**Background**

A national postal operator shifts totes and parcels between lanes with air-driven shuttles in its sorting centres. It is renewing them under a framework tender, and its own fitters will look after them. It needs a rodless air cylinder: a double-acting unit whose carriage travels along the barrel and carries the load.

**Goals**

- 500 mm of stroke. 480 N of thrust each way at 6 bar, reckoned as pressure times piston area.
- Carry 48 kg resting on the level carriage at 0.4 m/s, and 7 kg at 1 m/s. Stop both softly at each end with nothing added to the machine. The stop is adjusted from the side.
- Bear overhung loads of 35 N m in pitch, 4 N m in yaw and 1.5 N m in roll, each by itself.
- Wearing parts can be changed on site with hand tools.
- 5,000 units a year, for the operator and its machine builders.

**Constraints**

- At most 850 mm long, 60 mm wide and 85 mm high over everything but the hose fittings, and at most 4 kg.
- Filtered air at up to 8 bar. Both hoses arrive at the same end, with G1/8 fittings.
- The frames hold the unit by its end faces only, with four M5 screws on a 40 mm square at each end. Tooling bolts to the carriage's top with two M5 screws, 62 mm apart along its centre line.
- The operator's magnetic position switches, 5.1 mm wide, must drop into the unit's sides anywhere along the stroke.
- Indoor halls with paper and cardboard dust.
- No adjuster may come out under pressure.
- The maker is a pneumatics firm with its own machining, assembly and test benches. It buys from foundries, forges, sheet-metal shops, moulders, extruders, stampers, spring and seal makers, turned-part shops and platers.

---

**What the loads ask for**

Thrust sets the bore. Of the usual bores, 25 mm gives 295 N at 6 bar, 32 mm gives 483 N and 40 mm gives 754 N. With the walls that I need below, a 40 mm bore makes a barrel 61 mm wide, over the limit. I take 32 mm. At 8 bar the thrust is 804 mm² × 0.8 = 643 N.

The 48 kg puts 471 N on the carriage, and I design for 480 N. The frame holds only the ends, so the barrel is also a beam 750 mm long.

**Getting the force out of the barrel**

One way is a closed tube with magnets that drag the carriage through the wall. It can't leak along its length. But the magnets must hold at least 643 N, and if they let go, 48 kg runs free. An aluminium tube of 36 mm outside and 32 mm inside also sags 1.9 mm under the load at mid-span.

The other way is a slot along the top, with a web from the piston to the carriage. The coupling is then solid metal, and the barrel can be a deep profile. A 53 mm square section has about 44 cm⁴ and sags 0.14 mm. I choose the slot and accept that it needs two bands and will never be as tight as a tube.

Pressure tries to open a slotted barrel. The wall opposite the slot stays 10.5 mm thick, but the most stressed place is the 5.5 mm behind each switch groove. There 12.8 N per mm acts 18.75 mm from the bore's axis: 240 / (5.5²/6), plus 2 MPa of tension, gives about 50 MPa at 8 bar. That suits 6063-T6, with its proof stress of about 170 MPa. I estimate that the slot spreads by 0.2 mm, which a test must confirm.

At 5,000 a year an extrusion die is justified. It brings the switch grooves, the screw cores, six lightening hollows and two 6 mm passages with it, one of which carries air. The profile comes with a bridge over the slot, so that the bore can be sized round; the slot is milled through afterwards.

**Two bands that open for the web**

Inside, a polyurethane band 11 mm wide snaps into the slot and completes the bore's round. Between the piston's two U-cups, where there is no pressure, a strip guide peels it out. It dips 6.2 mm, runs through a tunnel under the web, and the trailing piston end presses it home ahead of the seal. Its 40 mm bend radius strains its 2.4 mm height by about 3 %.

Outside, a steel strip 0.15 mm thick keeps dust out. On a straight track tension doesn't press it down, so a magnet strip lies under each edge, and the strip is of magnetic 420 stainless. It rises 4.7 mm inside the carriage on 60 mm radii: 200,000 × 0.15 / 120 = 250 MPa, low for hardened strip. Sprung shoes lay it down again, and an oiled felt at each end of the carriage wipes it and most of the tracks' width.

**Carrying 48 kg without a rail**

A ball rail beside the barrel would take far more moment, but one 24 mm high makes the unit 77 mm wide. That is over the limit, so the barrel is the guide.

- Two acetal slide strips lie between the barrel's flat top and the carriage. 480 N over 1,345 mm² is 0.36 MPa, or 0.14 MPa m/s at 0.4 m/s. In roll, 1.5 N m on an 8.5 mm arm puts 175 N on one strip, 0.26 MPa.
- Two open wear rings, 88 mm apart on the piston body, take pitch and yaw. 35 N m gives 400 N a ring, or 2.6 MPa where the 26 mm wide body bears beside the 13 mm gap for the band; 4 N m of yaw gives 45 N.
- Pads in the web's flanks run in the slot with 0.15 mm of play a side and keep metal off metal.

All three are of acetal with PTFE, moulded and greased. Handbooks give it some 0.2 to 0.4 MPa m/s dry. The slide strips stay below that, but a ring under full pitch at 0.4 m/s reaches 1.0. The rings sit on the metal body, so pitch doesn't pass through the plastic piston ends.

The body is one 6061-T6 extrusion with its web and yoke. The web is 5.5 mm thick in the 6.5 mm slot. The web's root in the body is rounded with 2 mm, and the yoke's floor thickens from 2.2 to 3.2 mm toward the web. I estimate about 90 MPa where floor and web meet at 35 N m, still to be tested.

Four lugs of the yoke reach into the carriage and are clamped by M5 screws into steel sleeves. At 4 N m each screw pulls about 4 kN, so at a friction of 0.15 to 0.2 the joint holds 2.4 to 3.2 kN, with no backlash.

**Stopping at both ends**

48 kg at 0.4 m/s and 7 kg at 1 m/s each bring just under 4 J with the carriage's own mass. Hydraulic absorbers would have to stand in the carriage's path, where only 25.5 mm is left between carriage and cap at the end of the stroke. Air cushions fit inside. Over the last 20 mm a 12 mm spigot enters a seal in the piston and shuts the main outlet. The cushion must absorb 3.9 J and the drive's 483 N × 20 mm = 9.7 J. That is a mean of 680 N on 691 mm², or 9.8 bar, and the seals stand 16 bar. With 8 bar of supply the mean is 12.1 bar, which leaves less room for the peak. At 16 bar the cushion pushes with 1.1 kN, well inside the yoke joint's grip, but the barrel's end would see twice the 50 MPa above, so it must go through the endurance test too. A polyurethane ring is the final stop.

A needle in the cap's side sets the escape of air. A threaded ring above it stops it from being screwed out under pressure, and a screwdriver passes through the ring's hexagon.

**Air from one end**

An outside return pipe would be in the way of switches and clamps, so the far chamber is fed through a passage in the barrel's lower wall. The supply cap has a G1/8 port on each side, and two more in its end face that stay plugged. At 1 m/s the piston takes 0.8 litres of compressed air a second, which runs at 44 m/s in the 4.8 mm drillings.

The caps are gravity die cast in A356, then turned, milled and drilled; steel balls close the drillings. Each cap screw has an M5 thread in its head, so the same four places hold cap and frame. There are no cables. Two magnets in the piston body work the switches, whose grooves have 5.3 mm mouths.

Seals, O-rings, magnets, balls, pins and small screws are bought.

**Building and servicing it**

The piston is built up on the bench with the sealing band threaded through it, and slides into the greased barrel. The caps go on, and band clamps grip the straightened band from above. Then come the cover strip, the slide strips, the carriage with its four screws, the end pieces with their felts, the strip's clamp plates and the snap-on covers.

For new slide strips, the fitter prises off the end pieces, undoes four screws and lifts the carriage. He picks the new strips from a set of thicknesses 0.05 mm apart. Rings and seals need both bands freed and a cap off as well.

**Check against the brief**

- Stroke: met, 500 mm between the buffers.
- Thrust: met, 483 N at 6 bar as reckoned. I expect friction to take a tenth to a fifth of it.
- Size: met, 750 × 54 × 75 mm. Mass: met, 3.55 kg.
- 48 kg on the carriage: met for bearing pressure, at 0.14 MPa m/s. The sag is 0.14 mm; the brief sets no limit for it. Soft stops at 0.4 and 1 m/s: to be tested, above all at 8 bar, as the peak depends on the needle's setting. If it passes 16 bar, the cushion must be made longer.
- 1 m/s: to be tested.
- Roll and yaw: met on bearing pressure, at about 0.1 MPa m/s at 0.4 m/s. Pitch: to be tested where the yoke's floor meets the web, and not shown for the rings. Their heat and wear must be worked out for the shuttles' duty before release; if grease doesn't make up the difference, the rings must be longer.
- Supply at 8 bar: met for the barrel's static stress; its life under the cushions' peaks is to be tested.
- Ports, end threads, carriage threads and switches: met. Adjusters reached from the side and captive: met.
- Hand-tool service: met. Dust: to be tested.
- 5,000 a year: met by the choice of dies and moulds.

The weak spots are my own trade-offs. Roll capacity is small. Full load and full speed don't go together: beyond 4 J the machine needs absorbers. The slide strips wear, and after about 0.1 mm the rings begin to share the load. There is no brake, so an upright load falls when air is lost and can crush someone. The unit is therefore for level use only, and its data sheet and fitting instructions must say so and why before release. Upright use would need a brake that grips when the air fails.

design.py (build123d, millimetres) builds the pieces and their assembly, and ends with product, the parts list, where each made piece names the folder of its shop programs. Its other words: bodies: what moves as one, the first standing still; joins: how the copies of a body hold; joints: a tree, each at 0 in the pose drawn; holds_by: the pair that keeps a setting, or hand, or load; stops: copies that meet at the end of a range; order: each copy with the way it comes from, and how far; show: about six seconds of the product at work; bends: pressed aside as the other moves; in_place: wound, tied or threaded where it sits; carries: the load of its use; yearly: how many are made in a year; spec: the ratings, loads, sizes and flows of such a product; drives: what moves each axis; tools: tool points with their payload. Part 1 of 2:

FILE: design.py
"""Rodless air cylinder with a slotted barrel: bore 32, stroke 500, cushioned, both ports in one cap."""
import functools
import math

from build123d import *


# Long pieces are built along x, with the bore's axis at y = z = 0.
BORE, STROKE, DEAD_LENGTH = 32, 500, 250
LENGTH = STROKE + DEAD_LENGTH
CARRIAGE_AT = 144  # from the far cap's end face
WORKING_BAR, MOST_BAR = 6, 8
DRILL_POINT, JIG_DRILL_POINT, LEAD_IN, PRESS, MOULD_DRAFT = 140, 118, 0.4, 0.04, 0.6
M5, M5_CORE, M5_PITCH = 5, 4.2, 0.8
SIDES = (-1, 1)

# End caps: x runs inward from the end face
CAP_L, CAP_W, CAP_TOP, CAP_SHOULDER, CAP_TOP_W, CAP_BEVEL = 31, 54, 35, 23, 46, 3
AXIS_HEIGHT = CAP_W / 2
CAP_DRAFT = 1
SCREW_SQUARE, SCREW_SEAT_X, SCREW_SEAT_D, SCREW_HOLE_D = 40, 17.5, 9.4, 5.5
NOTCH_W, NOTCH_DEPTH = 5, 5
LOCATOR_D, LOCATOR_DEPTH, LOCATOR_OUT, LOCATOR_PITCH = 4.3, 4, 23, 21
BOSS_D, BOSS_END, NOSE_D, NOSE_END, NECK_D, NECK_W = 31.8, 36.5, 22, 38.5, 20.8, 1
BOSS_GROOVE_X, BOSS_GROOVE_W, BOSS_GROOVE_D = 32.7, 2.7, 28.8  # for an O-ring 28 x 2
TROUGH_W = 12  # open at the top, so that the sealing band's end is laid in and pulled straight from above
POCKET_W, SKIRT_DEPTH, SKIRT_Z, TONGUE_W, TONGUE_Z = 30, 1.7, 23, 14, 14
CATCH_X, CATCH_L, CATCH_Z, CATCH_H, CATCH_DEPTH, CATCH_R = (6, 26), 2.6, 26.6, 1.8, 0.7, 5
CLAMP_X, CLAMP_PITCH, CLAMP_SCREW_D, CLAMP_SCREW_L, CLAMP_CORE_D = 19, 21, 3, 8, 2.5
# Band clamps: the teeth grip the sealing band, and the tongue backs it in the slot over the boss's O-ring
BAND_SCREW_X, FLANGE_X, FLANGE_W, FLANGE_T, BAR_X, BAR_END, BAR_W, BAR_WALL = 26.5, 13, 27, 2, 22.5, 37.5, 6.3, 1.5
BAND_SCREW_PITCH, FLANGE_WAIST = 19, 25  # screws and flange stand back where the cover's legs bend inward
TOOTH_PITCH, TOOTH_H, TOOTH_W = 2.5, 0.6, 1.4

# Air ways in the caps
GALLERY_X, GALLERY_Z, GALLERY_D, BALL_D, BALL_SEAT_D, BALL_SEAT_DEPTH, BALL_SUNK = 13, 2, 4.8, 5, 4.97, 4, 2.9
THROAT_D, THROAT_X, OVERSHOOT = 7, 10.2, 1.5
PASSAGE_Y, PASSAGE_Z, PASSAGE_D, PASSAGE_SEAT_D, PASSAGE_SEAT_DEPTH = 10.5, -20, 6, 10, 1.15
BYPASS_Y, BYPASS_D = -8, 2
# Ports: G1/8 to ISO 228-1, with the flat seat of ISO 1179-1
PORT_Z, PORT_D, PORT_PITCH, PORT_CORE_D, PORT_THREAD, PORT_DEPTH, PORT_SEAT_D, PORT_SEAT_DEPTH = -9, 9.73, 0.907, 8.8, 10.6, 12.5, 15, 1.2
PLUG_L, PLUG_HEAD_D, PLUG_HEAD_T, PLUG_SEAT_D, PLUG_SEAT_DEPTH = 6, 14, 2.5, 17, 2.8  # the plugs' heads lie below the end face
# Cushion needle: depths from the cap's side
NEEDLE_X, RETAINER_D, RETAINER_PITCH, RETAINER_KEY = 22, 9, 0.75, 4
RETAINER_T, RETAINER_NOSE_D, RETAINER_NOSE_L, RETAINER_THREAD_DEPTH, RETAINER_DEPTH = 5.1, 8, 2.3, 4.35, 5.5
NEEDLE_BORE_D, NEEDLE_BORE_DEPTH, NEEDLE_THREAD_D, NEEDLE_PITCH, SEAL_LEAD_ANGLE = 6, 12, 5, 0.5, 30
NEEDLE_THREAD_DEPTH, NEEDLE_ROOM_DEPTH, ORIFICE_D, ORIFICE_DEPTH = 18.6, 20.3, 2, 24
NEEDLE_SUNK, NEEDLE_HEAD_D, NEEDLE_HEAD_L, NEEDLE_SLOT_W, NEEDLE_SLOT_DEPTH = 6.5, 5.9, 4.4, 1, 1
NEEDLE_GROOVE_AT, NEEDLE_GROOVE_W, NEEDLE_GROOVE_D = 1.8, 1.5, 4.4  # for an O-ring 4.2 x 1
NEEDLE_NECK_D, NEEDLE_THREAD_AT, NEEDLE_THREAD_END = 4.2, 5.9, 10.5
NEEDLE_STEM_D, NEEDLE_CONE_AT, NEEDLE_TIP_D, NEEDLE_L = 2.8, 11.9, 1, 15.4
# Cushion spigot and buffer
CUSHION_L, SEAL_LIP_SUNK, SPIGOT_D, SPIGOT_SEAT_D, SPIGOT_SEAT_DEPTH, SPIGOT_TAIL_L, SPIGOT_TAPER = 20, 4, 12, 10, 10, 9, 2.5
BUFFER_D, BUFFER_T, BUFFER_LIP_T, BUFFER_VENT_W, BUFFER_VENT_DEPTH = 29, 3.5, 0.8, 3, 0.8
SPIGOT_L = BOSS_END + BUFFER_T + SEAL_LIP_SUNK + CUSHION_L + SPIGOT_TAPER - NOSE_END
# Cap screws: M5, with an M5 mounting thread behind a 6 mm hexagon socket
HEAD_D, HEAD_L, SHANK_L, SHANK_THREAD, SOCKET_AF, SOCKET_DEPTH, MOUNT_THREAD, MOUNT_DRILL = 9, 17, 26, 16, 6, 3, 11, 13
SHANK_D = M5 - 0.65 * M5_PITCH
# Clamp plates: of spring strip, as their screws draw them down over the cover strip's edges
PLATE_L, PLATE_W, PLATE_T, PLATE_HOLE_D, PLATE_R = 29, 8, 1.2, 3.4, 1
# Blue covers
COVER_T, COVER_PLAY, COVER_HOLE_D, COVER_FLARE, LEG_L, LEG_T, BARB = 1.5, 0.1, 4, 2, 5, 1.1, 0.6
BARB_LOW, BARB_HIGH, BARB_BACK = 27.7, 28, 0.5  # the barb's back is a ramp, so that the cover can be prised off
SHUT_OFF = 3.5  # the edges of the openings between walls and legs lean, so that the mould's halves shut on a slope

# Barrel
BARREL_L, BARREL_W, TOP_W = LENGTH - 2 * CAP_L, 53, 42.5
TOP = BARREL_W / 2
RIB_STEP, RIB_DROP = 2.6, 3
SWITCH_MOUTH, SWITCH_LIP, SWITCH_W, SWITCH_DEPTH, ENTRY_L, ENTRY_W = 5.3, 1.2, 6.6, 5, 14, 12  # takes a slot 8 switch, 5.1 wide, dropped in from outside
CLAMP_GROOVE_Z, CLAMP_GROOVE_W, CLAMP_GROOVE_DEPTH, BARREL_BEVEL = -23, 3, 2, 2
HOLLOW_D, HOLLOW_PLACES = 7, ((11.5, 20), (20.5, 10.5), (20.5, -10.5))  # the wall opposite the slot stays whole
SLOT_W, SCREW_PORT_THREAD, BORE_LEAD_IN = 6.5, 15, 0.7  # the bore is sized to H11 and the slot milled to +0.05
MAGNET_STRIP_W, MAGNET_STRIP_PLAY = 1.5, 0.1  # a magnet strip under each edge holds the cover strip down
# Cover strip; its arch inside the carriage is measured from the carriage's middle
STRIP_W, STRIP_T, STRIP_RECESS, RECESS_W, STRIP_END_X = 11, 0.15, 0.15, 11.3, 14
STRIP_Z = TOP - STRIP_RECESS
POCKET_Z = STRIP_Z - FLANGE_T
ARCH_H, ARCH_TOP_X, ARCH_FOOT_X, ARCH_R = 4.7, 35, 58, 60
# Sealing band and its dip inside the piston
BAND_W, BAND_ROOT_Z, BAND_BARB_Z, BAND_BARB, BAND_TOP, BAND_END_X = 11, 16.7, 17.5, 0.2, 18.4, 2.5
DIP, DIP_LOW_X, DIP_HIGH_X, DIP_R = 6.2, 36, 60, 40
DIP_ANGLE = math.degrees(math.atan2(DIP, DIP_HIGH_X - DIP_LOW_X))

# Piston body with its yoke
BODY_L, BODY_D, BODY_FLATS, BODY_BORE, TUNNEL_L, TUNNEL_LOW, TUNNEL_HIGH = 100, 31, 26, 10, 60, 8, 13.1
WEB_T, WEB_L, YOKE_FLOOR_T, CHEEK_GAP, CHEEK_T, CHEEK_TOP = 5.5, 68, 2.2, 11.9, 2.5, 35.7
LUG_X, LUG_TOP, EYE_D = 28, 45.5, 5.3  # four lugs rise from the cheeks into the carriage
LEDGE_L, LEDGE_LOW, LEDGE_TOP, RELIEF_R = 10, 17, 23, 3
HAUNCH_W, HAUNCH_H, HAUNCH_R = 11, 1, 1.5  # the yoke's floor thickens toward the web, between the slide strips
WEB_ROOT_R, WEB_END_R = 2, 2  # the web is rounded into the body, and its ends into the cheeks and ledges
VOID_R, VOID_W, VOID_ANGLE = 10.2, 5, 80
PIN_D, PIN_L, PIN_X, PIN_SEAT_D, PIN_EYE_D = 3, 24, 44, 2.97, 3.1
MAGNET_L, MAGNET_W, MAGNET_T, MAGNET_PLAY = 10, 5, 3, 0.2
# Slot pads: they line the web and take side load and roll
PAD_L, PAD_H, PAD_T, PAD_Z, PAD_SEAT_PLAY, PAD_RUNNING_PLAY = 58, 6, 1.25, 21.7, 0.1, 0.15
PAD_FLAT = 0.7  # a flat on each end leaves room in the round-ended pocket for the gate's vestige
PAD_Y = SLOT_W / 2 - PAD_RUNNING_PLAY - PAD_T
# Wear rings: they sit on the body's ends, so that pitch goes from the metal straight into the bore
RING_SEAT_D, RING_SEAT_L, RING_D, RING_L, RING_GAP, RING_FLAT_PLAY, RING_LEAD = 29, 12, 31.8, 11.8, 13, 0.15, (0.8, 0.3)
# Piston ends: x runs outward from the body's end
END_L, LAND_D, END_NOSE_D, END_SKIRT_D, END_HOLLOW_D, END_HOLLOW_X, LAND_X = 35, 31.4, 29, 30.8, 24.8, 23.5, 13.5
CUP_X, CUP_GROOVE_W, CUP_GROOVE_D, CUP_L, CUP_LIP = 26.5, 6, 24, 5.5, 0.5
BAND_PLAY = 0.5  # of the sealing band between the ramp and the strip guide
CREST_END_X, FULL_LAND_X = 17.5, 19  # the ramp's crest falls to the land, as a lead-in for the band
SEAL_X, SEAL_GROOVE_W, SEAL_GROOVE_D, MOUTH_D = 26, 7, 20, 17  # the housing of a cushion seal 12 x 20 x 7
SEAL_FLOAT, SEAL_FLUTES, FLUTE_W, FLUTE_DEPTH = 0.5, 6, 2.5, 0.7
WELL_D, WELL_X, WELL_WALL, TAIL_D, TAIL_L, TAIL_BORE, RAMP_W, END_RIB_T = 13, 6.5, 2.2, 9.9, 11, 5, 3.4, 2
# Strip guides
GUIDE_W, GUIDE_TIP_X, GUIDE_WEB, GUIDE_RIM, GUIDE_PLAY, JAW_PLAY = 6.1, 56, 2.2, 1.4, 0.25, 0.1
GUIDE_SCREW_D, GUIDE_CORE_D, GUIDE_SCREW_L, GUIDE_SEAT_Z = 2, 1.6, 8, 26.2
GUIDE_SEAT_D, GUIDE_HOLE_D = 4.4, 2.4  # counterbore to DIN 974 and hole to ISO 273, for M2
GUIDE_SCREW_X = (WEB_L + LEDGE_L) / 2

# Carriage
CARRIAGE_L, CARRIAGE_W, CARRIAGE_Z, CARRIAGE_TOP, RELIEF_W, RELIEF_DEPTH = 131, 23, 28, 48, 14, 0.25
TOP_PITCH, ROW_Z, CROSS_PITCH, CROSS_D, SLEEVE_PITCH, RECESS_D, RECESS_DEPTH = 62, 40, 37, 5.2, 88, 12, 2.8
CENTRE_D, CENTRE_DEPTH = 9, 2.1  # H7, for a 9 mm centring sleeve
SLEEVE_D, SLEEVE_L, YOKE_SCREW_L = 7, 11.6, 8
RIB_Z, CHEEK_PLAY, LUG_POCKET_X, LUG_POCKET_W, CLAMP_PLAY = 34.5, 0.3, (26, 50.5), 3, 0.05  # the carriage is solid but for a pocket over each lug
SNAP_AT, SNAP_W, SNAP_DEPTH, SNAP_PLAY, SNAP_BARB, SNAP_BACK_ANGLE = 6.3, 3, 1, 0.05, 0.7, 50
PEG_X, PEG_D, PEG_L, PEG_GRIP = (50, 54), 2.5, 3.5, 0.1
# End pieces, each with an oiled felt in its lip
END_PIECE_W, END_PIECE_T, LIP_T, LIP_H, LIP_GAP = 22, 2, 3, 3.2, 0.6
FELT_W, FELT_T, FELT_H, FELT_R, FELT_PRESS, FELT_SLOT_W = 20.4, 1.5, 3.2, 0.5, 0.35, 1.3
PRONG_L, PRONG_T, PRONG_PLAY, TAB_W, TAB_T = 6, 1.2, 0.1, 8.6, 1.2
TAB_Z, FELT_TOP = RIB_Z - 0.1 - TAB_T / 2, TOP - FELT_PRESS + FELT_H
# Slide strips: they lie under both the yoke and the carriage's skirts, and are chosen from thicknesses 0.05 apart
SLIDE_L, SLIDE_IN, SLIDE_OUT, SLIDE_RIB_W, SLIDE_RIB_H, SLIDE_PLAY, SLIDE_STOP_PLAY = 129.6, 5.8, 11.3, 1, 1.6, 0.15, 0.25
SHOE_W, SHOE_T, SHOE_BACK_X, SHOE_PAD_X, SHOE_KNEE_Z, SHOE_TOUCH_X, SHOE_PRELOAD = 6, 1.5, 47.5, 55.8, 30, 62.5, 0.6

COVER_FOOT_Z = TOP + COVER_PLAY
YOKE_FLOOR, CHEEK_OUT = CARRIAGE_Z + YOKE_FLOOR_T, CHEEK_GAP / 2 + CHEEK_T
GROOVE_TOP, LUG_POCKET_TOP, CLAMP_FACE = CHEEK_TOP + CHEEK_PLAY, LUG_TOP + CHEEK_PLAY, CHEEK_GAP / 2 - CLAMP_PLAY
GROOVE_IN, GROOVE_OUT = CHEEK_GAP / 2 - CHEEK_PLAY, CHEEK_GAP / 2 + LUG_POCKET_W + 0.05
SCREW_PLACES = [(y * SCREW_SQUARE / 2, z * SCREW_SQUARE / 2) for y, z in ((-1, -1), (1, -1), (1, 1), (-1, 1))]
CLAMP_PLACES = [(x, side * pitch / 2) for x, pitch in ((CLAMP_X, CLAMP_PITCH), (BAND_SCREW_X, BAND_SCREW_PITCH)) for side in SIDES]
LOCATOR_PLACES = [(side * y, z) for side in SIDES for y, z in
                  ((LOCATOR_OUT, LOCATOR_PITCH / 2), (LOCATOR_OUT, -LOCATOR_PITCH / 2), (LOCATOR_PITCH / 2, -LOCATOR_OUT))]


def slope(degrees):
    return math.tan(math.radians(degrees))


def mirrored(half):
    """The corners of an outline that is symmetric about its upright axis, from those of its right half."""
    return [*half, *((-u, *rest) for u, *rest in reversed(half) if u)]


def outline(corners, plane=Plane.XY):
    """A sketch through corners (u, v) or (u, v, radius)."""
    area = sum(a[0] * b[1] - a[1] * b[0] for a, b in zip(corners, [*corners[1:], corners[0]]))
    with BuildSketch() as sketch:
        Polygon(*[corner[:2] for corner in corners][::1 if area > 0 else -1], align=None)
        for u, v, *radius in corners:
            if radius:
                fillet(sketch.vertices().sort_by_distance((u, v, 0))[0], radius[0])
    return plane * sketch.sketch.faces()[0]


def drilling(*steps, point=DRILL_POINT, lead=LEAD_IN):
    """The room of a stepped hole along -z: steps of (diameter, depth), a lead-in and the last drill's point."""
    radius = steps[0][0] / 2
    corners, depth = [(0, 1), (radius + lead, 1)], lead
    if lead:
        corners.append((radius + lead, 0))
    for diameter, end in steps:
        corners += [(diameter / 2, -depth)] * bool(depth) + [(diameter / 2, -end)]
        depth = end
    corners.append((0, -depth - steps[-1][0] / 2 * slope(90 - point / 2)))
    with BuildPart() as room:
        revolve(outline(corners, Plane.XZ), Axis.Z)
    return room.part


def mouth(origin, outward):
    """The place of a hole's mouth."""
    return Location(Plane(origin, z_dir=outward))


def band_corners(play=0.0):
    """The right half of the sealing band; its flank runs out into the bore as a feather edge, so that no gap passes the round seals."""
    rib, lip = SLOT_W / 2, BAND_W / 2
    fall = (BAND_ROOT_Z - math.sqrt((BORE / 2) ** 2 - lip ** 2)) / (lip - rib)
    return [(lip + 1, 0), (lip + 1, BAND_ROOT_Z - fall * (lip + 1 - rib)), (rib, BAND_ROOT_Z), (rib, BAND_BARB_Z), (rib + BAND_BARB + play, BAND_BARB_Z + 0.2),
            (rib + BAND_BARB + play, BAND_BARB_Z + 0.4), (rib - BAND_BARB * (not play), BAND_TOP + play)]


def barrel_section():
    side, rib = BARREL_W / 2, TOP_W / 2
    with BuildSketch() as section:
        add(outline(mirrored([
            (side - BARREL_BEVEL, -side, 1), (side, BARREL_BEVEL - side, 1), (side, CLAMP_GROOVE_Z, 1), (side - CLAMP_GROOVE_DEPTH, CLAMP_GROOVE_Z, 0.6),
            (side - CLAMP_GROOVE_DEPTH, CLAMP_GROOVE_Z + CLAMP_GROOVE_W, 1), (side, CLAMP_GROOVE_Z + CLAMP_GROOVE_W + CLAMP_GROOVE_DEPTH, 1),
            (side, -SWITCH_MOUTH / 2, 0.7), (side - SWITCH_LIP, -SWITCH_MOUTH / 2, 0.3), (side - SWITCH_LIP, -SWITCH_W / 2, 0.3),
            (side - SWITCH_DEPTH, -SWITCH_W / 2, 1), (side - SWITCH_DEPTH, SWITCH_W / 2, 1),
            (side - SWITCH_LIP, SWITCH_W / 2, 0.3), (side - SWITCH_LIP, SWITCH_MOUTH / 2, 0.3), (side, SWITCH_MOUTH / 2, 0.7),
            (side, TOP - 2 * RIB_DROP - 0.5, 1.4), (rib + RIB_STEP + 0.6, TOP - 2 * RIB_DROP, 0.5), (rib + RIB_STEP + 0.4, TOP - RIB_DROP, 1.4),
            (rib + 0.4, TOP - RIB_DROP + 0.4, 0.6), (rib, TOP, 1.4)])))
        Circle(BORE / 2, mode=Mode.SUBTRACT)
        recess, floor = RECESS_W / 2, STRIP_Z - MAGNET_STRIP_W
        land = recess - MAGNET_STRIP_W - MAGNET_STRIP_PLAY
        add(outline(mirrored([*band_corners(0.05), (SLOT_W / 2, STRIP_Z), (land, STRIP_Z), (land, floor), (recess, floor), (recess, TOP + 1)])), mode=Mode.SUBTRACT)
        with Locations(*SCREW_PLACES):
            Circle(M5_CORE / 2, mode=Mode.SUBTRACT)
        with Locations(*[(s * PASSAGE_Y, PASSAGE_Z) for s in SIDES]):
            Circle(PASSAGE_D / 2, mode=Mode.SUBTRACT)
        with Locations(*[(s * y, z) for s in SIDES for y, z in HOLLOW_PLACES]):
            Circle(HOLLOW_D / 2, mode=Mode.SUBTRACT)
    return section.sketch


def make_barrel():
    end = BARREL_L / 2
    with BuildPart() as barrel:
        extrude(Plane.YZ * barrel_section(), end, both=True)
        with Locations(*[mouth((s * end, y, z), (s, 0, 0)) for s in SIDES for y, z in SCREW_PLACES]):
            add(drilling((M5, SCREW_PORT_THREAD), point=180), mode=Mode.SUBTRACT)
        with Locations(*[mouth((s * end, 0, 0), (s, 0, 0)) for s in SIDES]):
            add(drilling((BORE - 1, 2), point=180, lead=BORE_LEAD_IN + 0.5), mode=Mode.SUBTRACT)
        for s in SIDES:  # the switch grooves open out beside the supply cap
            with BuildSketch(Plane.XZ.offset(s * BARREL_W / 2)):
                with Locations((end, 0)):
                    RectangleRounded(2 * ENTRY_L, ENTRY_W, 3)
            extrude(amount=SWITCH_LIP + 1, both=True, mode=Mode.SUBTRACT)
    return barrel.part


def cap_block(stock=0.0):
    """The cap's outer form, with its draft toward the end face."""
    side = CAP_W / 2
    corners = [(side - CAP_BEVEL, -side, 2), (side, CAP_BEVEL - side, 2), (side, CAP_SHOULDER, 5), (CAP_TOP_W / 2, CAP_TOP, 2)]
    with BuildPart() as block:
        extrude(outline(mirrored(corners)), CAP_L + stock, taper=CAP_DRAFT)
    return Plane((CAP_L + stock, 0, 0), x_dir=(0, -1, 0), z_dir=(-1, 0, 0)) * block.part


def cap_trough(stock=0.0):
    """The bed of the sealing band's end; its floor goes on from the boss."""
    with BuildPart() as trough:
        for x in (0, CAP_L + stock):
            with BuildSketch(Plane.YZ.offset(x)):
                Rectangle(TROUGH_W + 2 * (CAP_L - x) * slope(CAP_DRAFT), CAP_TOP + 1, align=(Align.CENTER, Align.MIN))
        loft()
        revolve(outline([(-CAP_L, 0), (-CAP_L, BORE / 2 - 2 * CAP_L * slope(MOULD_DRAFT)), (2 * CAP_L, BORE / 2 + CAP_L * slope(MOULD_DRAFT)), (2 * CAP_L, 0)]),
                Axis.X, mode=Mode.SUBTRACT)
    return trough.part


def cap_casting(stock=0.0):
    """The cap without its boss, and with what is cast to size: band trough, cover recess and notches."""
    with BuildPart() as cap:
        add(cap_block(stock))
        add(cap_trough(stock), mode=Mode.SUBTRACT)
        recess = [(TONGUE_W / 2, TONGUE_Z, 1), (TONGUE_W / 2, SKIRT_Z, 0.5), (POCKET_W / 2, SKIRT_Z, 0.5), (POCKET_W / 2, CAP_TOP + 1)]
        extrude(outline(mirrored(recess), Plane.YZ), SKIRT_DEPTH, mode=Mode.SUBTRACT)
        with BuildSketch(Plane.YZ):
            with Locations(*[(math.copysign(CAP_W / 2, y), z) for y, z in SCREW_PLACES]):
                RectangleRounded(CAP_W - SCREW_SQUARE, NOTCH_W, 1)
        extrude(amount=NOTCH_DEPTH, taper=2, mode=Mode.SUBTRACT)
    return cap.part


def riser(top):
    return drilling((BALL_SEAT_D, BALL_SEAT_DEPTH), (GALLERY_D, CAP_W / 2 + top + OVERSHOOT), point=JIG_DRILL_POINT, lead=0.5)


def needle_way():
    """Retainer thread, seal bore with its lead-in, thread and valve seat of the cushion needle."""
    core, lead_depth = NEEDLE_THREAD_D - NEEDLE_PITCH, LEAD_IN / slope(SEAL_LEAD_ANGLE)
    with BuildPart() as way:
        add(drilling((RETAINER_D, RETAINER_THREAD_DEPTH), (RETAINER_D - RETAINER_PITCH, RETAINER_DEPTH), (NEEDLE_BORE_D, NEEDLE_BORE_DEPTH),
                     (NEEDLE_THREAD_D, NEEDLE_THREAD_DEPTH), (core, NEEDLE_ROOM_DEPTH), lead=0.2))
        with Locations((0, 0, -RETAINER_DEPTH)):
            Cone(NEEDLE_BORE_D / 2, NEEDLE_BORE_D / 2 + LEAD_IN, lead_depth, align=(Align.CENTER, Align.CENTER, Align.MAX))
        add(drilling((ORIFICE_D, ORIFICE_DEPTH), lead=0))
    return way.part


@functools.cache
def cap_common():
    """What both caps share: boss, cushion, band clamps and the way from the +y riser to the spigot."""
    side, groove_end = CAP_W / 2, BOSS_GROOVE_X + BOSS_GROOVE_W
    with BuildPart() as cap:
        add(cap_casting())
        revolve(outline([(CAP_L - 1, 0), (CAP_L - 1, BOSS_D / 2), (BOSS_GROOVE_X, BOSS_D / 2), (BOSS_GROOVE_X, BOSS_GROOVE_D / 2),
                         (groove_end, BOSS_GROOVE_D / 2), (groove_end, BOSS_D / 2), (BOSS_END - LEAD_IN, BOSS_D / 2), (BOSS_END, BOSS_D / 2 - LEAD_IN),
                         (BOSS_END, NECK_D / 2), (BOSS_END + NECK_W, NECK_D / 2), (BOSS_END + NECK_W, NOSE_D / 2),
                         (NOSE_END - 0.3, NOSE_D / 2), (NOSE_END, NOSE_D / 2 - 0.3), (NOSE_END, 0)]), Axis.X)
        with Locations((CAP_L / 2, 0, POCKET_Z)):
            Box(CAP_L + 2, POCKET_W, CAP_TOP, align=(Align.CENTER, Align.CENTER, Align.MIN), mode=Mode.SUBTRACT)
        with BuildSketch(Plane.XY.offset(CATCH_Z)):
            with Locations(*[(x, s * (POCKET_W / 2 + CATCH_DEPTH - CATCH_R)) for x in CATCH_X for s in SIDES]):
                SlotCenterToCenter(CATCH_L, 2 * CATCH_R)
        extrude(amount=CATCH_H, mode=Mode.SUBTRACT)
        holes = [
            (drilling((SCREW_SEAT_D, SCREW_SEAT_X), (SCREW_HOLE_D, CAP_L + 1)), [mouth((0, y, z), (-1, 0, 0)) for y, z in SCREW_PLACES]),
            (drilling((LOCATOR_D, LOCATOR_DEPTH), lead=0.3), [mouth((0, y, z), (-1, 0, 0)) for y, z in LOCATOR_PLACES]),
            (drilling((CLAMP_SCREW_D, CLAMP_SCREW_L), (CLAMP_CORE_D, CLAMP_SCREW_L + OVERSHOOT), lead=0),
             [mouth((x, y, POCKET_Z), (0, 0, 1)) for x, y in CLAMP_PLACES]),
            (drilling((SPIGOT_SEAT_D, SPIGOT_SEAT_DEPTH), (THROAT_D, NOSE_END - THROAT_X)), [mouth((NOSE_END, 0, 0), (1, 0, 0))]),
            (drilling((BYPASS_D, NOSE_END - NEEDLE_X + OVERSHOOT / 2), lead=0), [mouth((NOSE_END, BYPASS_Y, 0), (1, 0, 0))]),
            (needle_way(), [mouth((NEEDLE_X, -side, 0), (0, -1, 0))]),
            (riser(0), [mouth((GALLERY_X, side, GALLERY_Z), (0, 1, 0))]),
            (riser(GALLERY_Z), [mouth((GALLERY_X, PASSAGE_Y, -side), (0, 0, -1))])]
        for room, places in holes:
            with Locations(*places):
                add(room, mode=Mode.SUBTRACT)
    return cap.part


def passage_way():
    """From the barrel's long passage to a riser, with the O-ring's seat."""
    return drilling((PASSAGE_SEAT_D, PASSAGE_SEAT_DEPTH), (GALLERY_D, CAP_L - GALLERY_X + OVERSHOOT), lead=0)


def make_far_cap():
    with BuildPart() as cap:
        add(cap_common())
        with Locations(mouth((CAP_L, PASSAGE_Y, PASSAGE_Z), (1, 0, 0))):
            add(passage_way(), mode=Mode.SUBTRACT)
    return cap.part


def make_supply_cap():
    """Its +y ports feed its own chamber, its -y ports the far one."""
    side, port = CAP_W / 2, [(PORT_D, PORT_THREAD), (PORT_CORE_D, PORT_DEPTH)]
    with BuildPart() as cap:
        add(cap_common())
        with Locations(*[mouth((GALLERY_X, s * side, PORT_Z), (0, s, 0)) for s in SIDES]):
            add(drilling((PORT_SEAT_D, PORT_SEAT_DEPTH), *port, (GALLERY_D, side - PASSAGE_Y + OVERSHOOT), lead=0), mode=Mode.SUBTRACT)
        with Locations(*[mouth((0, s * PASSAGE_Y, PORT_Z), (-1, 0, 0)) for s in SIDES]):
            add(drilling((PLUG_SEAT_D, PLUG_SEAT_DEPTH), *port, lead=0), mode=Mode.SUBTRACT)
        with Locations(mouth((GALLERY_X, -PASSAGE_Y, -side), (0, 0, -1))):
            add(riser(PORT_Z), mode=Mode.SUBTRACT)
        with Locations(mouth((CAP_L, -PASSAGE_Y, PASSAGE_Z), (1, 0, 0))):
            add(passage_way(), mode=Mode.SUBTRACT)
    return cap.part


def make_cap_screw():
    head, shank, blank = HEAD_D / 2, M5 / 2, SHANK_D / 2
    with BuildPart() as screw:
        revolve(outline([(0, -SHANK_L), (shank - 0.6, -SHANK_L), (shank, 0.6 - SHANK_L), (shank, SHANK_THREAD - SHANK_L), (blank, SHANK_THREAD - SHANK_L + 0.4),
                         (blank, 0, 0.3), (head, 0, 0.3), (head, HEAD_L, 0.5), (0, HEAD_L)], Plane.XZ), Axis.Z)
        with BuildSketch(Plane.XY.offset(HEAD_L)):
            RegularPolygon(SOCKET_AF / 2, 6, major_radius=False)
        extrude(amount=-SOCKET_DEPTH, mode=Mode.SUBTRACT)
        with Locations((0, 0, HEAD_L)):
            add(drilling((M5, MOUNT_THREAD), (M5_CORE, MOUNT_DRILL), lead=0, point=JIG_DRILL_POINT), mode=Mode.SUBTRACT)
    return screw.part


def make_spigot():
    """z = 0 is the shoulder that lies on the cap's boss."""
    tail, body, bore = (SPIGOT_SEAT_D + PRESS) / 2, SPIGOT_D / 2, THROAT_D / 2
    with BuildPart() as spigot:
        revolve(outline([(bore, -SPIGOT_TAIL_L), (tail - 0.3, -SPIGOT_TAIL_L), (tail, 0.8 - SPIGOT_TAIL_L), (tail, 0), (body, 0),
                         (body, SPIGOT_L - SPIGOT_TAPER), (body - 1, SPIGOT_L), (bore, SPIGOT_L)], Plane.XZ), Axis.Z)
    return spigot.part


def make_needle():
    """z = 0 is the slotted face; the point lies toward -z."""
    head, groove, neck, thread, stem = NEEDLE_HEAD_D / 2, NEEDLE_GROOVE_D / 2, NEEDLE_NECK_D / 2, NEEDLE_THREAD_D / 2, NEEDLE_STEM_D / 2
    groove_end = NEEDLE_GROOVE_AT + NEEDLE_GROOVE_W
    profile = [(0, 0), (head, 0), (head, NEEDLE_GROOVE_AT), (groove, NEEDLE_GROOVE_AT), (groove, groove_end), (head, groove_end),
               (head, NEEDLE_HEAD_L - 0.3), (head - 0.3, NEEDLE_HEAD_L), (neck, NEEDLE_HEAD_L), (neck, NEEDLE_THREAD_AT), (thread, NEEDLE_THREAD_AT),
               (thread, NEEDLE_THREAD_END - 0.4), (thread - 0.4, NEEDLE_THREAD_END), (stem, NEEDLE_THREAD_END), (stem, NEEDLE_CONE_AT),
               (NEEDLE_TIP_D / 2, NEEDLE_L), (0, NEEDLE_L)]
    with BuildPart() as needle:
        revolve(outline([(r, -depth) for r, depth in profile], Plane.XZ), Axis.Z)
        Box(2 * NEEDLE_HEAD_D, NEEDLE_SLOT_W, 2 * NEEDLE_SLOT_DEPTH, mode=Mode.SUBTRACT)
    return needle.part


def make_retainer():
    """Screwed down on its nose, z = 0, it keeps the needle from being screwed out under pressure; a screwdriver passes its hexagon."""
    outer, nose = RETAINER_D / 2, RETAINER_NOSE_D / 2
    with BuildPart() as ring:
        revolve(outline([(0, 0), (nose - 0.1, 0), (nose, 0.1), (nose, RETAINER_NOSE_L), (outer, RETAINER_NOSE_L + outer - nose), (outer, RETAINER_T), (0, RETAINER_T)], Plane.XZ), Axis.Z)
        with BuildSketch():
            RegularPolygon(RETAINER_KEY / 2, 6, major_radius=False)
        extrude(amount=RETAINER_T, mode=Mode.SUBTRACT)
    return ring.part


def make_buffer():
    """Its lip snaps into the neck of the cap's nose; its vents let the air reach the whole piston at the end of the stroke."""
    lip, bore, rim = NECK_D / 2, NOSE_D / 2 + 0.1, BUFFER_D / 2
    with BuildPart() as buffer:
        revolve(outline([(lip, 0), (rim, 0), (rim, BUFFER_T), (bore, BUFFER_T), (bore, BUFFER_LIP_T), (lip, BUFFER_LIP_T)], Plane.XZ), Axis.Z)
        with Locations((0, 0, BUFFER_T)), PolarLocations(NOSE_D / 2, 4):
            Box(BUFFER_D / 2, BUFFER_VENT_W, 2 * BUFFER_VENT_DEPTH, mode=Mode.SUBTRACT)
    return buffer.part


def make_clamp_plate():
    with BuildPart() as plate:
        with BuildSketch():
            RectangleRounded(PLATE_W, PLATE_L, PLATE_R)
            with GridLocations(0, CLAMP_PITCH, 1, 2):
                Circle(PLATE_HOLE_D / 2, mode=Mode.SUBTRACT)
        extrude(amount=PLATE_T)
    return plate.part


def make_band_clamp():
    """Its flange stops on the cap, which sets the teeth's bite, and is the cover strip's bed; its tongue also clocks the cap to the slot."""
    middle, flange_end = (BAR_X + BAR_END) / 2, CAP_L - 0.1
    with BuildPart() as clamp:
        with BuildSketch(Plane.XY.offset(STRIP_Z)):
            with Locations((middle, 0)):
                RectangleRounded(BAR_END - BAR_X, BAR_W, 1.5)
        extrude(amount=BAND_TOP - STRIP_Z, taper=1)
        with BuildSketch(Plane.XY.offset(STRIP_Z)):
            for end, width in ((CLAMP_X + PLATE_W / 2, FLANGE_W), (flange_end, FLANGE_WAIST)):
                with Locations(((FLANGE_X + end) / 2, 0)):
                    RectangleRounded(end - FLANGE_X, width, 1.5)
            with Locations(*CLAMP_PLACES):
                Circle(PLATE_HOLE_D / 2, mode=Mode.SUBTRACT)
        extrude(amount=-FLANGE_T, taper=2)
        fillet([edge for edge in clamp.edges().filter_by_position(Axis.Z, POCKET_Z - 0.01, POCKET_Z + 0.01)
                if abs(edge.center().Y) < BAR_W and FLANGE_X + 1 < edge.center().X < flange_end - 1], 0.5)
        with BuildSketch(Plane.XY.offset(STRIP_Z)):
            with Locations((middle + BAR_WALL / 2, 0)):
                SlotOverall(BAR_END - BAR_X - 3 * BAR_WALL, BAR_W - 2 * BAR_WALL)
        extrude(amount=BAND_TOP + BAR_WALL - STRIP_Z, taper=2.5, mode=Mode.SUBTRACT)
        for x in (BAND_SCREW_X + k * TOOTH_PITCH for k in (-0.5, 0.5)):
            tooth = [(x - TOOTH_W / 2, BAND_TOP), (x - TOOTH_W / 4, BAND_TOP - TOOTH_H), (x + TOOTH_W / 4, BAND_TOP - TOOTH_H), (x + TOOTH_W / 2, BAND_TOP)]
            extrude(outline(tooth, Plane.XZ), BAR_W / 2 - 0.4, both=True)
    return clamp.part


def cover_top(x):
    """The cover lies flush with the cap's drafted top."""
    return CAP_TOP - (CAP_L - x) * slope(CAP_DRAFT)


def cover_hollow():
    """The corners of the cover's inside, from the foot of its sloped wall to the skirt."""
    inner_x, roof = CAP_L - 0.2, cover_top(0) - COVER_T
    return [(CAP_L + COVER_FLARE - COVER_T, COVER_FOOT_Z), (inner_x - COVER_T, cover_top(inner_x) - COVER_T, 0.5),
            (COVER_T + (roof - COVER_FOOT_Z) * slope(SHUT_OFF), roof, 0.5), (COVER_T, COVER_FOOT_Z)]


def leg_outline(x, low):
    """A snap leg as seen from the side, down to the height low; it narrows from the roof."""
    half = lambda z: LEG_L / 2 - (CAP_TOP - COVER_T - z) * slope(SHUT_OFF)
    return outline([(x + u, z) for u, z in mirrored([(half(low), low), (half(CAP_TOP), CAP_TOP)])], Plane.XZ)


def make_cover():
    half, low, lean, inner_x, foot = POCKET_W / 2 - COVER_PLAY, TONGUE_Z + COVER_PLAY, 0.12, CAP_L - 0.2, CAP_L + COVER_FLARE
    catch_top, leg_top = BARB_HIGH + BARB_BACK, CAP_TOP - COVER_T
    edge = lambda z: half - lean * (z - COVER_FOOT_Z) / (CAP_TOP + 1 - COVER_FOOT_Z)
    with BuildPart() as cover:
        extrude(outline([(lean, low), (0, COVER_FOOT_Z), (lean, cover_top(0), 1.2), (inner_x, cover_top(inner_x), 1.2), (foot, COVER_FOOT_Z),
                         *cover_hollow(), (COVER_T - lean, low)], Plane.XZ), half, both=True)
        tongue, shoulder = TONGUE_W / 2 - COVER_PLAY, SKIRT_Z + COVER_PLAY
        extrude(outline(mirrored([(tongue - lean, low, 1), (tongue, shoulder, 0.5), (half - 0.05, shoulder, 0.5), (half, COVER_FOOT_Z), (half - lean, CAP_TOP + 1)]), Plane.YZ),
                foot, mode=Mode.INTERSECT)
        with BuildPart():  # snap legs
            leg = [(half - LEG_T, POCKET_Z), (half, POCKET_Z), (half, COVER_FOOT_Z), (half + BARB, BARB_LOW), (half + BARB, BARB_HIGH),
                   (edge(catch_top), catch_top), (edge(leg_top), leg_top), (edge(leg_top) - LEG_T - lean, leg_top)]
            for s in SIDES:
                extrude(outline([(s * y, z) for y, z in leg], Plane.YZ), CAP_L)
            extrude([leg_outline(x, POCKET_Z) for x in CATCH_X], POCKET_W, both=True, mode=Mode.INTERSECT)
        with Locations((CLAMP_X, -CLAMP_PITCH / 2, CAP_TOP)):
            Hole(COVER_HOLE_D / 2, 2 * COVER_T)
    return cover.part


def band_path(end_x, z, rise, inner_x, outer_x, radius):
    """The line of a band from cap to cap, as the passing piston bends it."""
    with BuildLine(Plane.XZ) as path:
        FilletPolyline((end_x, z), (CARRIAGE_AT - outer_x, z), (CARRIAGE_AT - inner_x, z + rise), (CARRIAGE_AT + inner_x, z + rise),
                       (CARRIAGE_AT + outer_x, z), (LENGTH - end_x, z), radius=radius)
    return path.wire()


def sealing_band_path():
    return band_path(BAND_END_X, BORE / 2, -DIP, DIP_LOW_X, DIP_HIGH_X, DIP_R)


def cover_strip_path():
    return band_path(STRIP_END_X, STRIP_Z, ARCH_H, ARCH_TOP_X, ARCH_FOOT_X, ARCH_R)


def band_section():
    with BuildSketch() as section:
        add(outline(mirrored(band_corners())))
        Circle(BORE / 2, mode=Mode.SUBTRACT)
    return section.sketch


def make_sealing_band():
    """Straight when free; the dip is elastic and travels with the piston."""
    with BuildPart() as band:
        sweep(Plane.YZ.offset(BAND_END_X) * band_section(), sealing_band_path())
    return band.part


def make_cover_strip():
    """Flat when free; the arch is elastic and travels with the carriage."""
    with BuildPart() as strip:
        with BuildSketch(Plane.YZ.offset(STRIP_END_X)):
            with Locations((0, STRIP_Z)):
                Rectangle(STRIP_W, STRIP_T, align=(Align.CENTER, Align.MIN))
        sweep(path=cover_strip_path())
    return strip.part


def piston_section():
    cheek = CHEEK_GAP / 2
    with BuildSketch() as section:
        Circle(BODY_D / 2)
        Rectangle(BODY_FLATS, BODY_D + 1, mode=Mode.INTERSECT)
        add(outline(mirrored([(WEB_T / 2, 0), (WEB_T / 2, CARRIAGE_Z - HAUNCH_H, HAUNCH_R), (HAUNCH_W / 2, CARRIAGE_Z, HAUNCH_R),
                              (CHEEK_OUT, CARRIAGE_Z, 0.4), (CHEEK_OUT, LUG_TOP, 0.8), (cheek, LUG_TOP, 0.8), (cheek, YOKE_FLOOR, 0.8)])))
        fillet(section.vertices().sort_by_distance((0, BODY_D / 2, 0))[:2], WEB_ROOT_R)
        Circle(BODY_BORE / 2, mode=Mode.SUBTRACT)
        add(outline(mirrored([(cheek, TUNNEL_LOW, 0.4), (cheek, TUNNEL_HIGH - 2.5, 0.8), (cheek - 2, TUNNEL_HIGH, 0.8)])), mode=Mode.SUBTRACT)
        SlotArc(Edge.make_circle(VOID_R, start_angle=270 - VOID_ANGLE / 2, end_angle=270 + VOID_ANGLE / 2), VOID_W, mode=Mode.SUBTRACT)
    return section.sketch


def make_piston_body():
    with BuildPart() as body:
        extrude(Plane.YZ * piston_section(), BODY_L / 2, both=True)
        floor, above = TUNNEL_LOW + 0.2, LUG_TOP + 2 * RELIEF_R
        for s in SIDES:  # the web stops short where the band dips and the strip rises, but for a ledge that carries the strip guide
            for x, low, high in ((TUNNEL_L / 2, floor, LEDGE_LOW), (WEB_L / 2 + LEDGE_L, floor, above)):
                with BuildSketch(Plane.YZ.offset(s * x)):
                    with Locations((0, low)):
                        RectangleRounded(CHEEK_GAP, high - low, RELIEF_R, align=(Align.CENTER, Align.MIN))
                extrude(amount=s * BODY_L, mode=Mode.SUBTRACT)
            with BuildPart(mode=Mode.SUBTRACT) as over_ledge:
                with BuildSketch(Plane.YZ.offset(s * WEB_L / 2)):
                    with Locations((0, LEDGE_TOP)):
                        RectangleRounded(CHEEK_GAP, above - LEDGE_TOP, RELIEF_R, align=(Align.CENTER, Align.MIN))
                extrude(amount=s * BODY_L)
                fillet(over_ledge.faces().sort_by(Axis.X, reverse=s < 0)[0].edges(), WEB_END_R)
            with Locations(mouth((s * BODY_L / 2, 0, 0), (s, 0, 0))):
                add(drilling((BODY_BORE, 1), point=180), mode=Mode.SUBTRACT)
            with BuildSketch(Plane.YZ.offset(s * BODY_L / 2)):  # the wear ring's seat, which the piston end closes
                Circle(BORE / 2)
                Circle(RING_SEAT_D / 2, mode=Mode.SUBTRACT)
            extrude(amount=-s * RING_SEAT_L, mode=Mode.SUBTRACT)
            with BuildSketch(Plane.XZ.offset(s * (BODY_FLATS / 2 - MAGNET_T))):
                SlotCenterToCenter(MAGNET_L, MAGNET_W + MAGNET_PLAY)
            extrude(amount=s * MAGNET_T, mode=Mode.SUBTRACT)
            with BuildSketch(Plane.XZ.offset(s * PAD_Y)):
                with Locations((0, PAD_Z)):
                    SlotOverall(PAD_L + 2 * PAD_SEAT_PLAY, PAD_H + 2 * PAD_SEAT_PLAY)
            extrude(amount=s * PAD_T, mode=Mode.SUBTRACT)
            with Locations((s * GUIDE_SCREW_X, 0, LEDGE_TOP)):
                Hole(GUIDE_SCREW_D / 2, LEDGE_TOP - LEDGE_LOW + 1)
        with BuildSketch(Plane.XZ):
            with Locations((0, CHEEK_TOP)):
                RectangleRounded(2 * LUG_X, above - CHEEK_TOP, RELIEF_R, align=(Align.CENTER, Align.MIN))
            with Locations(*[(s * SLEEVE_PITCH / 2, ROW_Z) for s in SIDES]):
                Circle(EYE_D / 2)
            with GridLocations(2 * PIN_X, 0, 2, 1):
                Circle(PIN_SEAT_D / 2)
        extrude(amount=BODY_FLATS, both=True, mode=Mode.SUBTRACT)
        with Locations(*[mouth((x * SLEEVE_PITCH / 2, s * CHEEK_OUT, ROW_Z), (0, s, 0)) for x in SIDES for s in SIDES]):
            add(drilling((EYE_D, 1), point=180, lead=0.3), mode=Mode.SUBTRACT)
    return body.part


def make_slot_pad():
    """z = 0 lies in the web's pocket, which shuts it in once the piston is in the barrel."""
    with BuildPart() as pad:
        with BuildSketch():
            SlotOverall(PAD_L, PAD_H)
            Rectangle(PAD_L - 2 * PAD_FLAT, 2 * PAD_H, mode=Mode.INTERSECT)
        extrude(amount=PAD_T)
        chamfer(pad.edges().group_by(Axis.Z)[-1], 0.3)
    return pad.part


def dip_line(x):
    """Height of the band's underside on its slope, x from the carriage's middle."""
    return BORE / 2 - DIP * (DIP_HIGH_X - x) / (DIP_HIGH_X - DIP_LOW_X)


def piston_end_moulding(outside):
    """The hollow piston end with tail, ribs and ramp; outside: its outline from the rear land round the nose to the back of the cushion seal."""
    lean, tube, hollow = slope(MOULD_DRAFT), WELL_D / 2 + WELL_WALL, END_HOLLOW_D / 2
    floor, seal_back = WELL_X - WELL_WALL, outside[-1][0]
    with BuildPart() as end:
        revolve(outline([(0, hollow + END_HOLLOW_X * lean), (0, END_SKIRT_D / 2), (LAND_X, END_SKIRT_D / 2 + LAND_X * lean), *outside,
                         (seal_back, WELL_D / 2 + (seal_back - WELL_X) * lean), (WELL_X, WELL_D / 2, 0.6), (WELL_X, 0), (floor, 0), (floor, TAIL_BORE / 2, 0.6),
                         (-TAIL_L, TAIL_BORE / 2 + (floor + TAIL_L) * lean), (-TAIL_L, TAIL_D / 2 - 0.5), (0.6 - TAIL_L, TAIL_D / 2 - TAIL_L * lean), (0, TAIL_D / 2),
                         (floor, TAIL_D / 2 + floor * lean, 0.6), (floor, tube - 0.1, 1.5), (END_HOLLOW_X, tube + 0.2, 0.8), (END_HOLLOW_X, hollow, 0.8)]), Axis.X)
        with BuildSketch(Plane.YZ.offset(LAND_X)):  # the skirt is open on top, where the band comes down
            with Locations((0, tube + 0.6)):
                Rectangle(CHEEK_GAP, BORE, align=(Align.CENTER, Align.MIN))
        extrude(amount=-LAND_X, taper=-MOULD_DRAFT, mode=Mode.SUBTRACT)
        with BuildPart(mode=Mode.PRIVATE) as ribs:
            with BuildSketch(Plane.YZ):
                with PolarLocations(BORE / 4, 3, 180, 270):
                    Rectangle(BORE / 2, END_RIB_T - 2 * END_HOLLOW_X * lean)
            extrude(amount=END_HOLLOW_X + 1, taper=-MOULD_DRAFT)
            revolve(outline([(0, TAIL_D / 2 - 1), (floor + 1, TAIL_D / 2 - 1), (floor + 1, tube - 1), (END_HOLLOW_X + 1, tube - 1), (END_HOLLOW_X + 1, hollow + 1), (0, hollow + 1)]),
                    Axis.X, mode=Mode.INTERSECT)
        add(ribs.part)
        set_back = BAND_PLAY / math.sin(math.radians(DIP_ANGLE))
        crest, tip, run_out = BORE / 2, dip_line(BODY_L / 2 - TAIL_L - set_back), FULL_LAND_X + 1
        with BuildPart(mode=Mode.PRIVATE) as ramp:  # it follows the band up to the bore's own circle, and so presses the barbs home ahead of the U-cup
            revolve(outline([(-TAIL_L, 0), (-TAIL_L, tip, 1), (DIP_HIGH_X + set_back - BODY_L / 2, crest, DIP_R), (run_out, crest), (run_out, hollow + 1),
                             (END_HOLLOW_X + 1, hollow + 1), (END_HOLLOW_X + 1, 0)]), Axis.X)
            extrude(outline([(-TAIL_L, TUNNEL_LOW + 0.55), (-TAIL_L, BORE), (END_HOLLOW_X + 1, BORE), (END_HOLLOW_X + 1, tube - 1), (floor + 1, tube - 1),
                             (floor + 1, TAIL_D / 2 - 1), (0, TAIL_D / 2 - 1), (0, TUNNEL_LOW + 0.4)], Plane.XZ), RAMP_W, both=True, mode=Mode.INTERSECT)
            with BuildSketch(Plane.YZ.offset(END_HOLLOW_X + 1)):
                Rectangle(RAMP_W, 2 * BORE)
            extrude(amount=-END_HOLLOW_X - TAIL_L - 2, taper=MOULD_DRAFT, mode=Mode.INTERSECT)
        add(ramp.part)
    return end.part


def make_piston_end():
    land, nose, cup, seal = LAND_D / 2, END_NOSE_D / 2, CUP_GROOVE_D / 2, SEAL_GROOVE_D / 2
    cup_end, seal_end = CUP_X + CUP_GROOVE_W, SEAL_X + SEAL_GROOVE_W
    with BuildPart() as end:
        add(piston_end_moulding([(FULL_LAND_X, land), (CUP_X, land), (CUP_X, cup), (cup_end, cup), (cup_end, nose), (END_L - LEAD_IN, nose), (END_L, nose - LEAD_IN),
                                 (END_L, MOUTH_D / 2 + LEAD_IN), (END_L - LEAD_IN, MOUTH_D / 2), (seal_end, MOUTH_D / 2), (seal_end, seal), (SEAL_X, seal)]))
        revolve(outline([(CREST_END_X, BORE / 2), (FULL_LAND_X, land), (CUP_X, land), (CUP_X, BORE), (CREST_END_X, BORE)]), Axis.X, mode=Mode.SUBTRACT)
        with Locations(mouth((PIN_X - BODY_L / 2, 0, 0), (0, 1, 0))):
            Hole(PIN_EYE_D / 2, TAIL_D)
    return end.part

def make_wear_ring():
    """Its flats lie on those of the piston body, and keep its gap over the sealing band."""
    outer, end, (run, rise) = RING_D / 2, RING_L / 2, RING_LEAD
    with BuildPart() as ring:
        revolve(outline([(0, -end), (outer - rise, -end), (outer, run - end), (outer, end - run), (outer - rise, end), (0, end)], Plane.XZ), Axis.Z)
        with BuildSketch():
            Circle(RING_SEAT_D / 2)
            Rectangle(RING_D, BODY_FLATS + 2 * RING_FLAT_PLAY, mode=Mode.INTERSECT)
        extrude(amount=end, both=True, mode=Mode.SUBTRACT)
        with Locations((outer, 0)):
            Box(outer, RING_GAP, RING_L, mode=Mode.SUBTRACT)
    return ring.part


def arch_line(x):
    """Height of the strip's underside on its slope, x from the carriage's middle."""
    return STRIP_Z + ARCH_H * (ARCH_FOOT_X - x) / (ARCH_FOOT_X - ARCH_TOP_X)


def make_strip_guide():
    """Its jaws take a ledge of the web. Its top lifts the strip; its sole peels the band out and turns it level on the band's own radius, clear of the tunnel."""
    tip, web, toe, band = GUIDE_TIP_X, WEB_L / 2 + GUIDE_PLAY, TUNNEL_L / 2 + GUIDE_PLAY, BAND_TOP - BORE / 2
    heel, jaw, crown, level = web + LEDGE_L, LEDGE_LOW - JAW_PLAY, STRIP_Z + ARCH_H, BAND_TOP - DIP
    sole = lambda x: dip_line(x) + band / math.cos(math.radians(DIP_ANGLE))
    with BuildPart() as guide:
        with BuildSketch(Plane.XZ):
            add(outline([(0, crown), (0, level), (DIP_LOW_X - band * slope(DIP_ANGLE / 2), level, DIP_R - band), (tip, sole(tip), 2), (tip, arch_line(tip), 2),
                         (ARCH_TOP_X, crown, ARCH_R)]))
            add(outline([(0, 0), (toe + 0.5, 0), (toe + 0.5, level), (toe, level + 0.5), (toe, jaw - LEAD_IN), (toe + LEAD_IN, jaw), (heel, jaw), (heel, LEDGE_TOP),
                         (web + WEB_END_R, LEDGE_TOP), (web, LEDGE_TOP + WEB_END_R), (web, crown - 0.6), (web + 1, crown), (0, crown + 1)]), mode=Mode.SUBTRACT)
        extrude(amount=GUIDE_W / 2, both=True, taper=MOULD_DRAFT)
        near, far, inner, boss = heel + GUIDE_RIM, tip - GUIDE_RIM, toe + GUIDE_RIM, GUIDE_SCREW_X + GUIDE_SEAT_D / 2 + 1
        pockets = [[(near, sole(near) + GUIDE_RIM, 1), (far, sole(far) + GUIDE_RIM, 1), (far, arch_line(far) - GUIDE_RIM, 1), (boss, arch_line(boss) - GUIDE_RIM, 1),
                    (boss, LEDGE_TOP + GUIDE_RIM, 1), (near, LEDGE_TOP + GUIDE_RIM, 1)],
                   [(inner, level + GUIDE_RIM, 0.6), (GUIDE_SCREW_X, sole(GUIDE_SCREW_X) + GUIDE_RIM, 0.5), (GUIDE_SCREW_X, jaw - GUIDE_RIM, 0.5), (inner, jaw - GUIDE_RIM, 0.6)]]
        for pocket in pockets:
            for flank in SIDES:
                extrude(outline(pocket, Plane.XZ.offset(flank * GUIDE_WEB / 2)), flank * GUIDE_W, taper=-2, mode=Mode.SUBTRACT)
        with Locations((GUIDE_SCREW_X, 0, crown)):
            CounterBoreHole(GUIDE_HOLE_D / 2, GUIDE_SEAT_D / 2, crown - GUIDE_SEAT_Z, crown - LEDGE_TOP + 1)
    return guide.part


def carriage_section():
    side, rebate, relief = CARRIAGE_W / 2, GROOVE_OUT + SLIDE_RIB_W, RELIEF_W / 2
    return outline(mirrored([(GROOVE_IN, RIB_Z, 0.8), (GROOVE_IN, GROOVE_TOP, 0.4), (GROOVE_OUT, GROOVE_TOP, 0.6), (GROOVE_OUT, CARRIAGE_Z + SLIDE_RIB_H, 0.4),
                             (rebate, CARRIAGE_Z + SLIDE_RIB_H), (rebate, CARRIAGE_Z, 0.4), (side, CARRIAGE_Z, 0.4), (side, CARRIAGE_TOP, 0.5),
                             (relief + RELIEF_DEPTH, CARRIAGE_TOP), (relief, CARRIAGE_TOP - RELIEF_DEPTH)]))


def make_carriage():
    """It is set down on the slide strips, and then four screws spring the yoke's lugs over their play and clamp them to the pockets' inner flanks."""
    side, (first, last) = CARRIAGE_W / 2, LUG_POCKET_X
    row = lambda pitch, y: [mouth((x, s * y, ROW_Z), (0, s, 0)) for x in {-pitch / 2, pitch / 2} for s in SIDES]
    with BuildPart() as carriage:
        extrude(Plane.YZ * carriage_section(), CARRIAGE_L / 2, both=True)
        with BuildSketch(Plane.XY.offset(LUG_POCKET_TOP)):
            with GridLocations(first + last, CLAMP_FACE + GROOVE_OUT, 2, 2):
                SlotOverall(last - first + LUG_POCKET_W, GROOVE_OUT - CLAMP_FACE)
        extrude(amount=RIB_Z - LUG_POCKET_TOP, mode=Mode.SUBTRACT)
        for d, depth, places in ((RECESS_D, RECESS_DEPTH, row(SLEEVE_PITCH, side)), (SLEEVE_D, CLAMP_FACE, row(SLEEVE_PITCH, CLAMP_FACE)),
                                 (CROSS_D, side, row(CROSS_PITCH, side)), (CENTRE_D, CENTRE_DEPTH, row(0, side))):
            with Locations(*places):
                add(drilling((d, depth), point=180, lead=0.3), mode=Mode.SUBTRACT)
        with Locations(*[(s * TOP_PITCH / 2, 0, CARRIAGE_TOP - RELIEF_DEPTH) for s in SIDES]):
            add(drilling((M5, CARRIAGE_TOP - RIB_Z), lead=0.3), mode=Mode.SUBTRACT)
        with Locations(*[mouth((s * x, 0, RIB_Z), (0, 0, -1)) for s in SIDES for x in PEG_X]):
            add(drilling((PEG_D, PEG_L + 0.5), lead=0.3), mode=Mode.SUBTRACT)
        with Locations(*[(s * (CARRIAGE_L / 2 - SNAP_AT - SNAP_W / 2), 0, RIB_Z) for s in SIDES]):
            Box(SNAP_W, 2 * GROOVE_IN + 1, 2 * SNAP_DEPTH, mode=Mode.SUBTRACT)
    return carriage.part


def make_sleeve():
    """The steel thread of two yoke screws, which pull against each other; a stepped punch presses it into the bare carriage, just below both clamp faces."""
    outer, bore, end = (SLEEVE_D + PRESS) / 2, M5 / 2, SLEEVE_L / 2
    with BuildPart() as sleeve:
        revolve(outline([(bore, end - 0.2), (bore + 0.2, end), (outer, end), (outer, 0.8 - end), (outer - 0.3, -end), (bore + 0.2, -end), (bore, 0.2 - end)], Plane.XZ), Axis.Z)
    return sleeve.part


def end_piece_front():
    """The corners of the end piece's outer face, from its top down to the lip."""
    top, lip = CARRIAGE_TOP - RELIEF_DEPTH, TOP + LIP_GAP + LIP_H
    root = lip + LIP_T - END_PIECE_T
    return [(END_PIECE_T - (top - root) * slope(MOULD_DRAFT), top), (END_PIECE_T, root, 1), (LIP_T, lip)]


def make_end_piece():
    """x = 0 lies on the carriage's end; the lip pushes chips aside and holds the felt."""
    parting, flank, low, top = TAB_Z, GROOVE_OUT - 0.05, TOP + LIP_GAP, CARRIAGE_TOP - RELIEF_DEPTH
    with BuildPart() as piece:
        with BuildSketch(Plane.XY.offset(parting)) as plate:
            with Locations((LIP_T / 2, 0)):
                RectangleRounded(LIP_T, END_PIECE_W, 0.4)
        for z in (low, top):
            extrude(plate.sketch, z - parting, taper=MOULD_DRAFT)
        extrude(outline([(LIP_T, top), *end_piece_front()], Plane.XZ), END_PIECE_W, both=True, mode=Mode.SUBTRACT)
        with Locations((LIP_T / 2, 0, FELT_TOP)):
            Box(FELT_SLOT_W, FELT_W, FELT_H, align=(Align.CENTER, Align.CENTER, Align.MAX), mode=Mode.SUBTRACT)
        for s in SIDES:  # prongs in the carriage's grooves
            near, far = s * (flank - PRONG_T), s * flank
            plan = [(END_PIECE_T / 2, near), (-PRONG_L, near), (-PRONG_L, far - s * 0.4), (1 - PRONG_L, far), (END_PIECE_T / 2, far)]
            for z in (CARRIAGE_Z + SLIDE_RIB_H + PRONG_PLAY, GROOVE_TOP - 0.3):
                extrude(outline(plan, Plane.XY.offset(parting)), z - parting, taper=MOULD_DRAFT)
        under, over, catch, tip = parting - TAB_T / 2, parting + TAB_T / 2, -SNAP_AT - SNAP_PLAY, -SNAP_AT - SNAP_W + 0.2
        crest = catch - SNAP_BARB / slope(SNAP_BACK_ANGLE)  # snap tab; the barb's back is a ramp, so that it is prised off with about 35 N
        extrude(outline([(END_PIECE_T / 2, under), (tip, under), (tip, over - 0.2), (crest - 0.5, over + SNAP_BARB), (crest, over + SNAP_BARB),
                         (catch, over), (END_PIECE_T / 2, over)], Plane.XZ), TAB_W / 2, both=True)
    return piece.part


def make_wiper():
    """Oiled felt, drawn free: it wipes and oils the cover strip and the slide strips' tracks."""
    with BuildPart() as wiper:
        with BuildSketch():
            RectangleRounded(FELT_H, FELT_W, FELT_R)
        extrude(amount=FELT_T)
    return wiper.part


def make_hold_down():
    """A hairpin spring that lays the strip down again with 1.3 N, at 0.3 % of strain. It is drawn free, so its foot reaches through the strip by its preload."""
    back, knee, touch, upright = SHOE_BACK_X, SHOE_KNEE_Z, STRIP_Z + STRIP_T - SHOE_PRELOAD - 0.2, SHOE_T + 0.1
    with BuildPart() as shoe:
        extrude(outline([(SHOE_PAD_X, RIB_Z), (back, RIB_Z, 2), (back, knee, 2), (SHOE_TOUCH_X, touch, 3), (SHOE_TOUCH_X + 2.5, touch + 1.1),
                         (SHOE_TOUCH_X + 1.9, touch + 1 + SHOE_T), (SHOE_TOUCH_X, touch + upright, 1.5), (back + SHOE_T, knee + upright - 0.5, 0.6),
                         (back + SHOE_T, RIB_Z - SHOE_T, 0.6), (SHOE_PAD_X, RIB_Z - SHOE_T)], Plane.XZ), SHOE_W / 2, both=True, taper=MOULD_DRAFT)
        with Locations(*[(x, 0, RIB_Z - 0.5) for x in PEG_X]):  # two pegs keep it from turning, and its own spring keeps them in
            Cylinder((PEG_D + PEG_GRIP) / 2, PEG_L + 0.5, align=(Align.CENTER, Align.CENTER, Align.MIN))
        chamfer(shoe.edges().group_by(Axis.Z)[-1], 0.3)
    return shoe.part
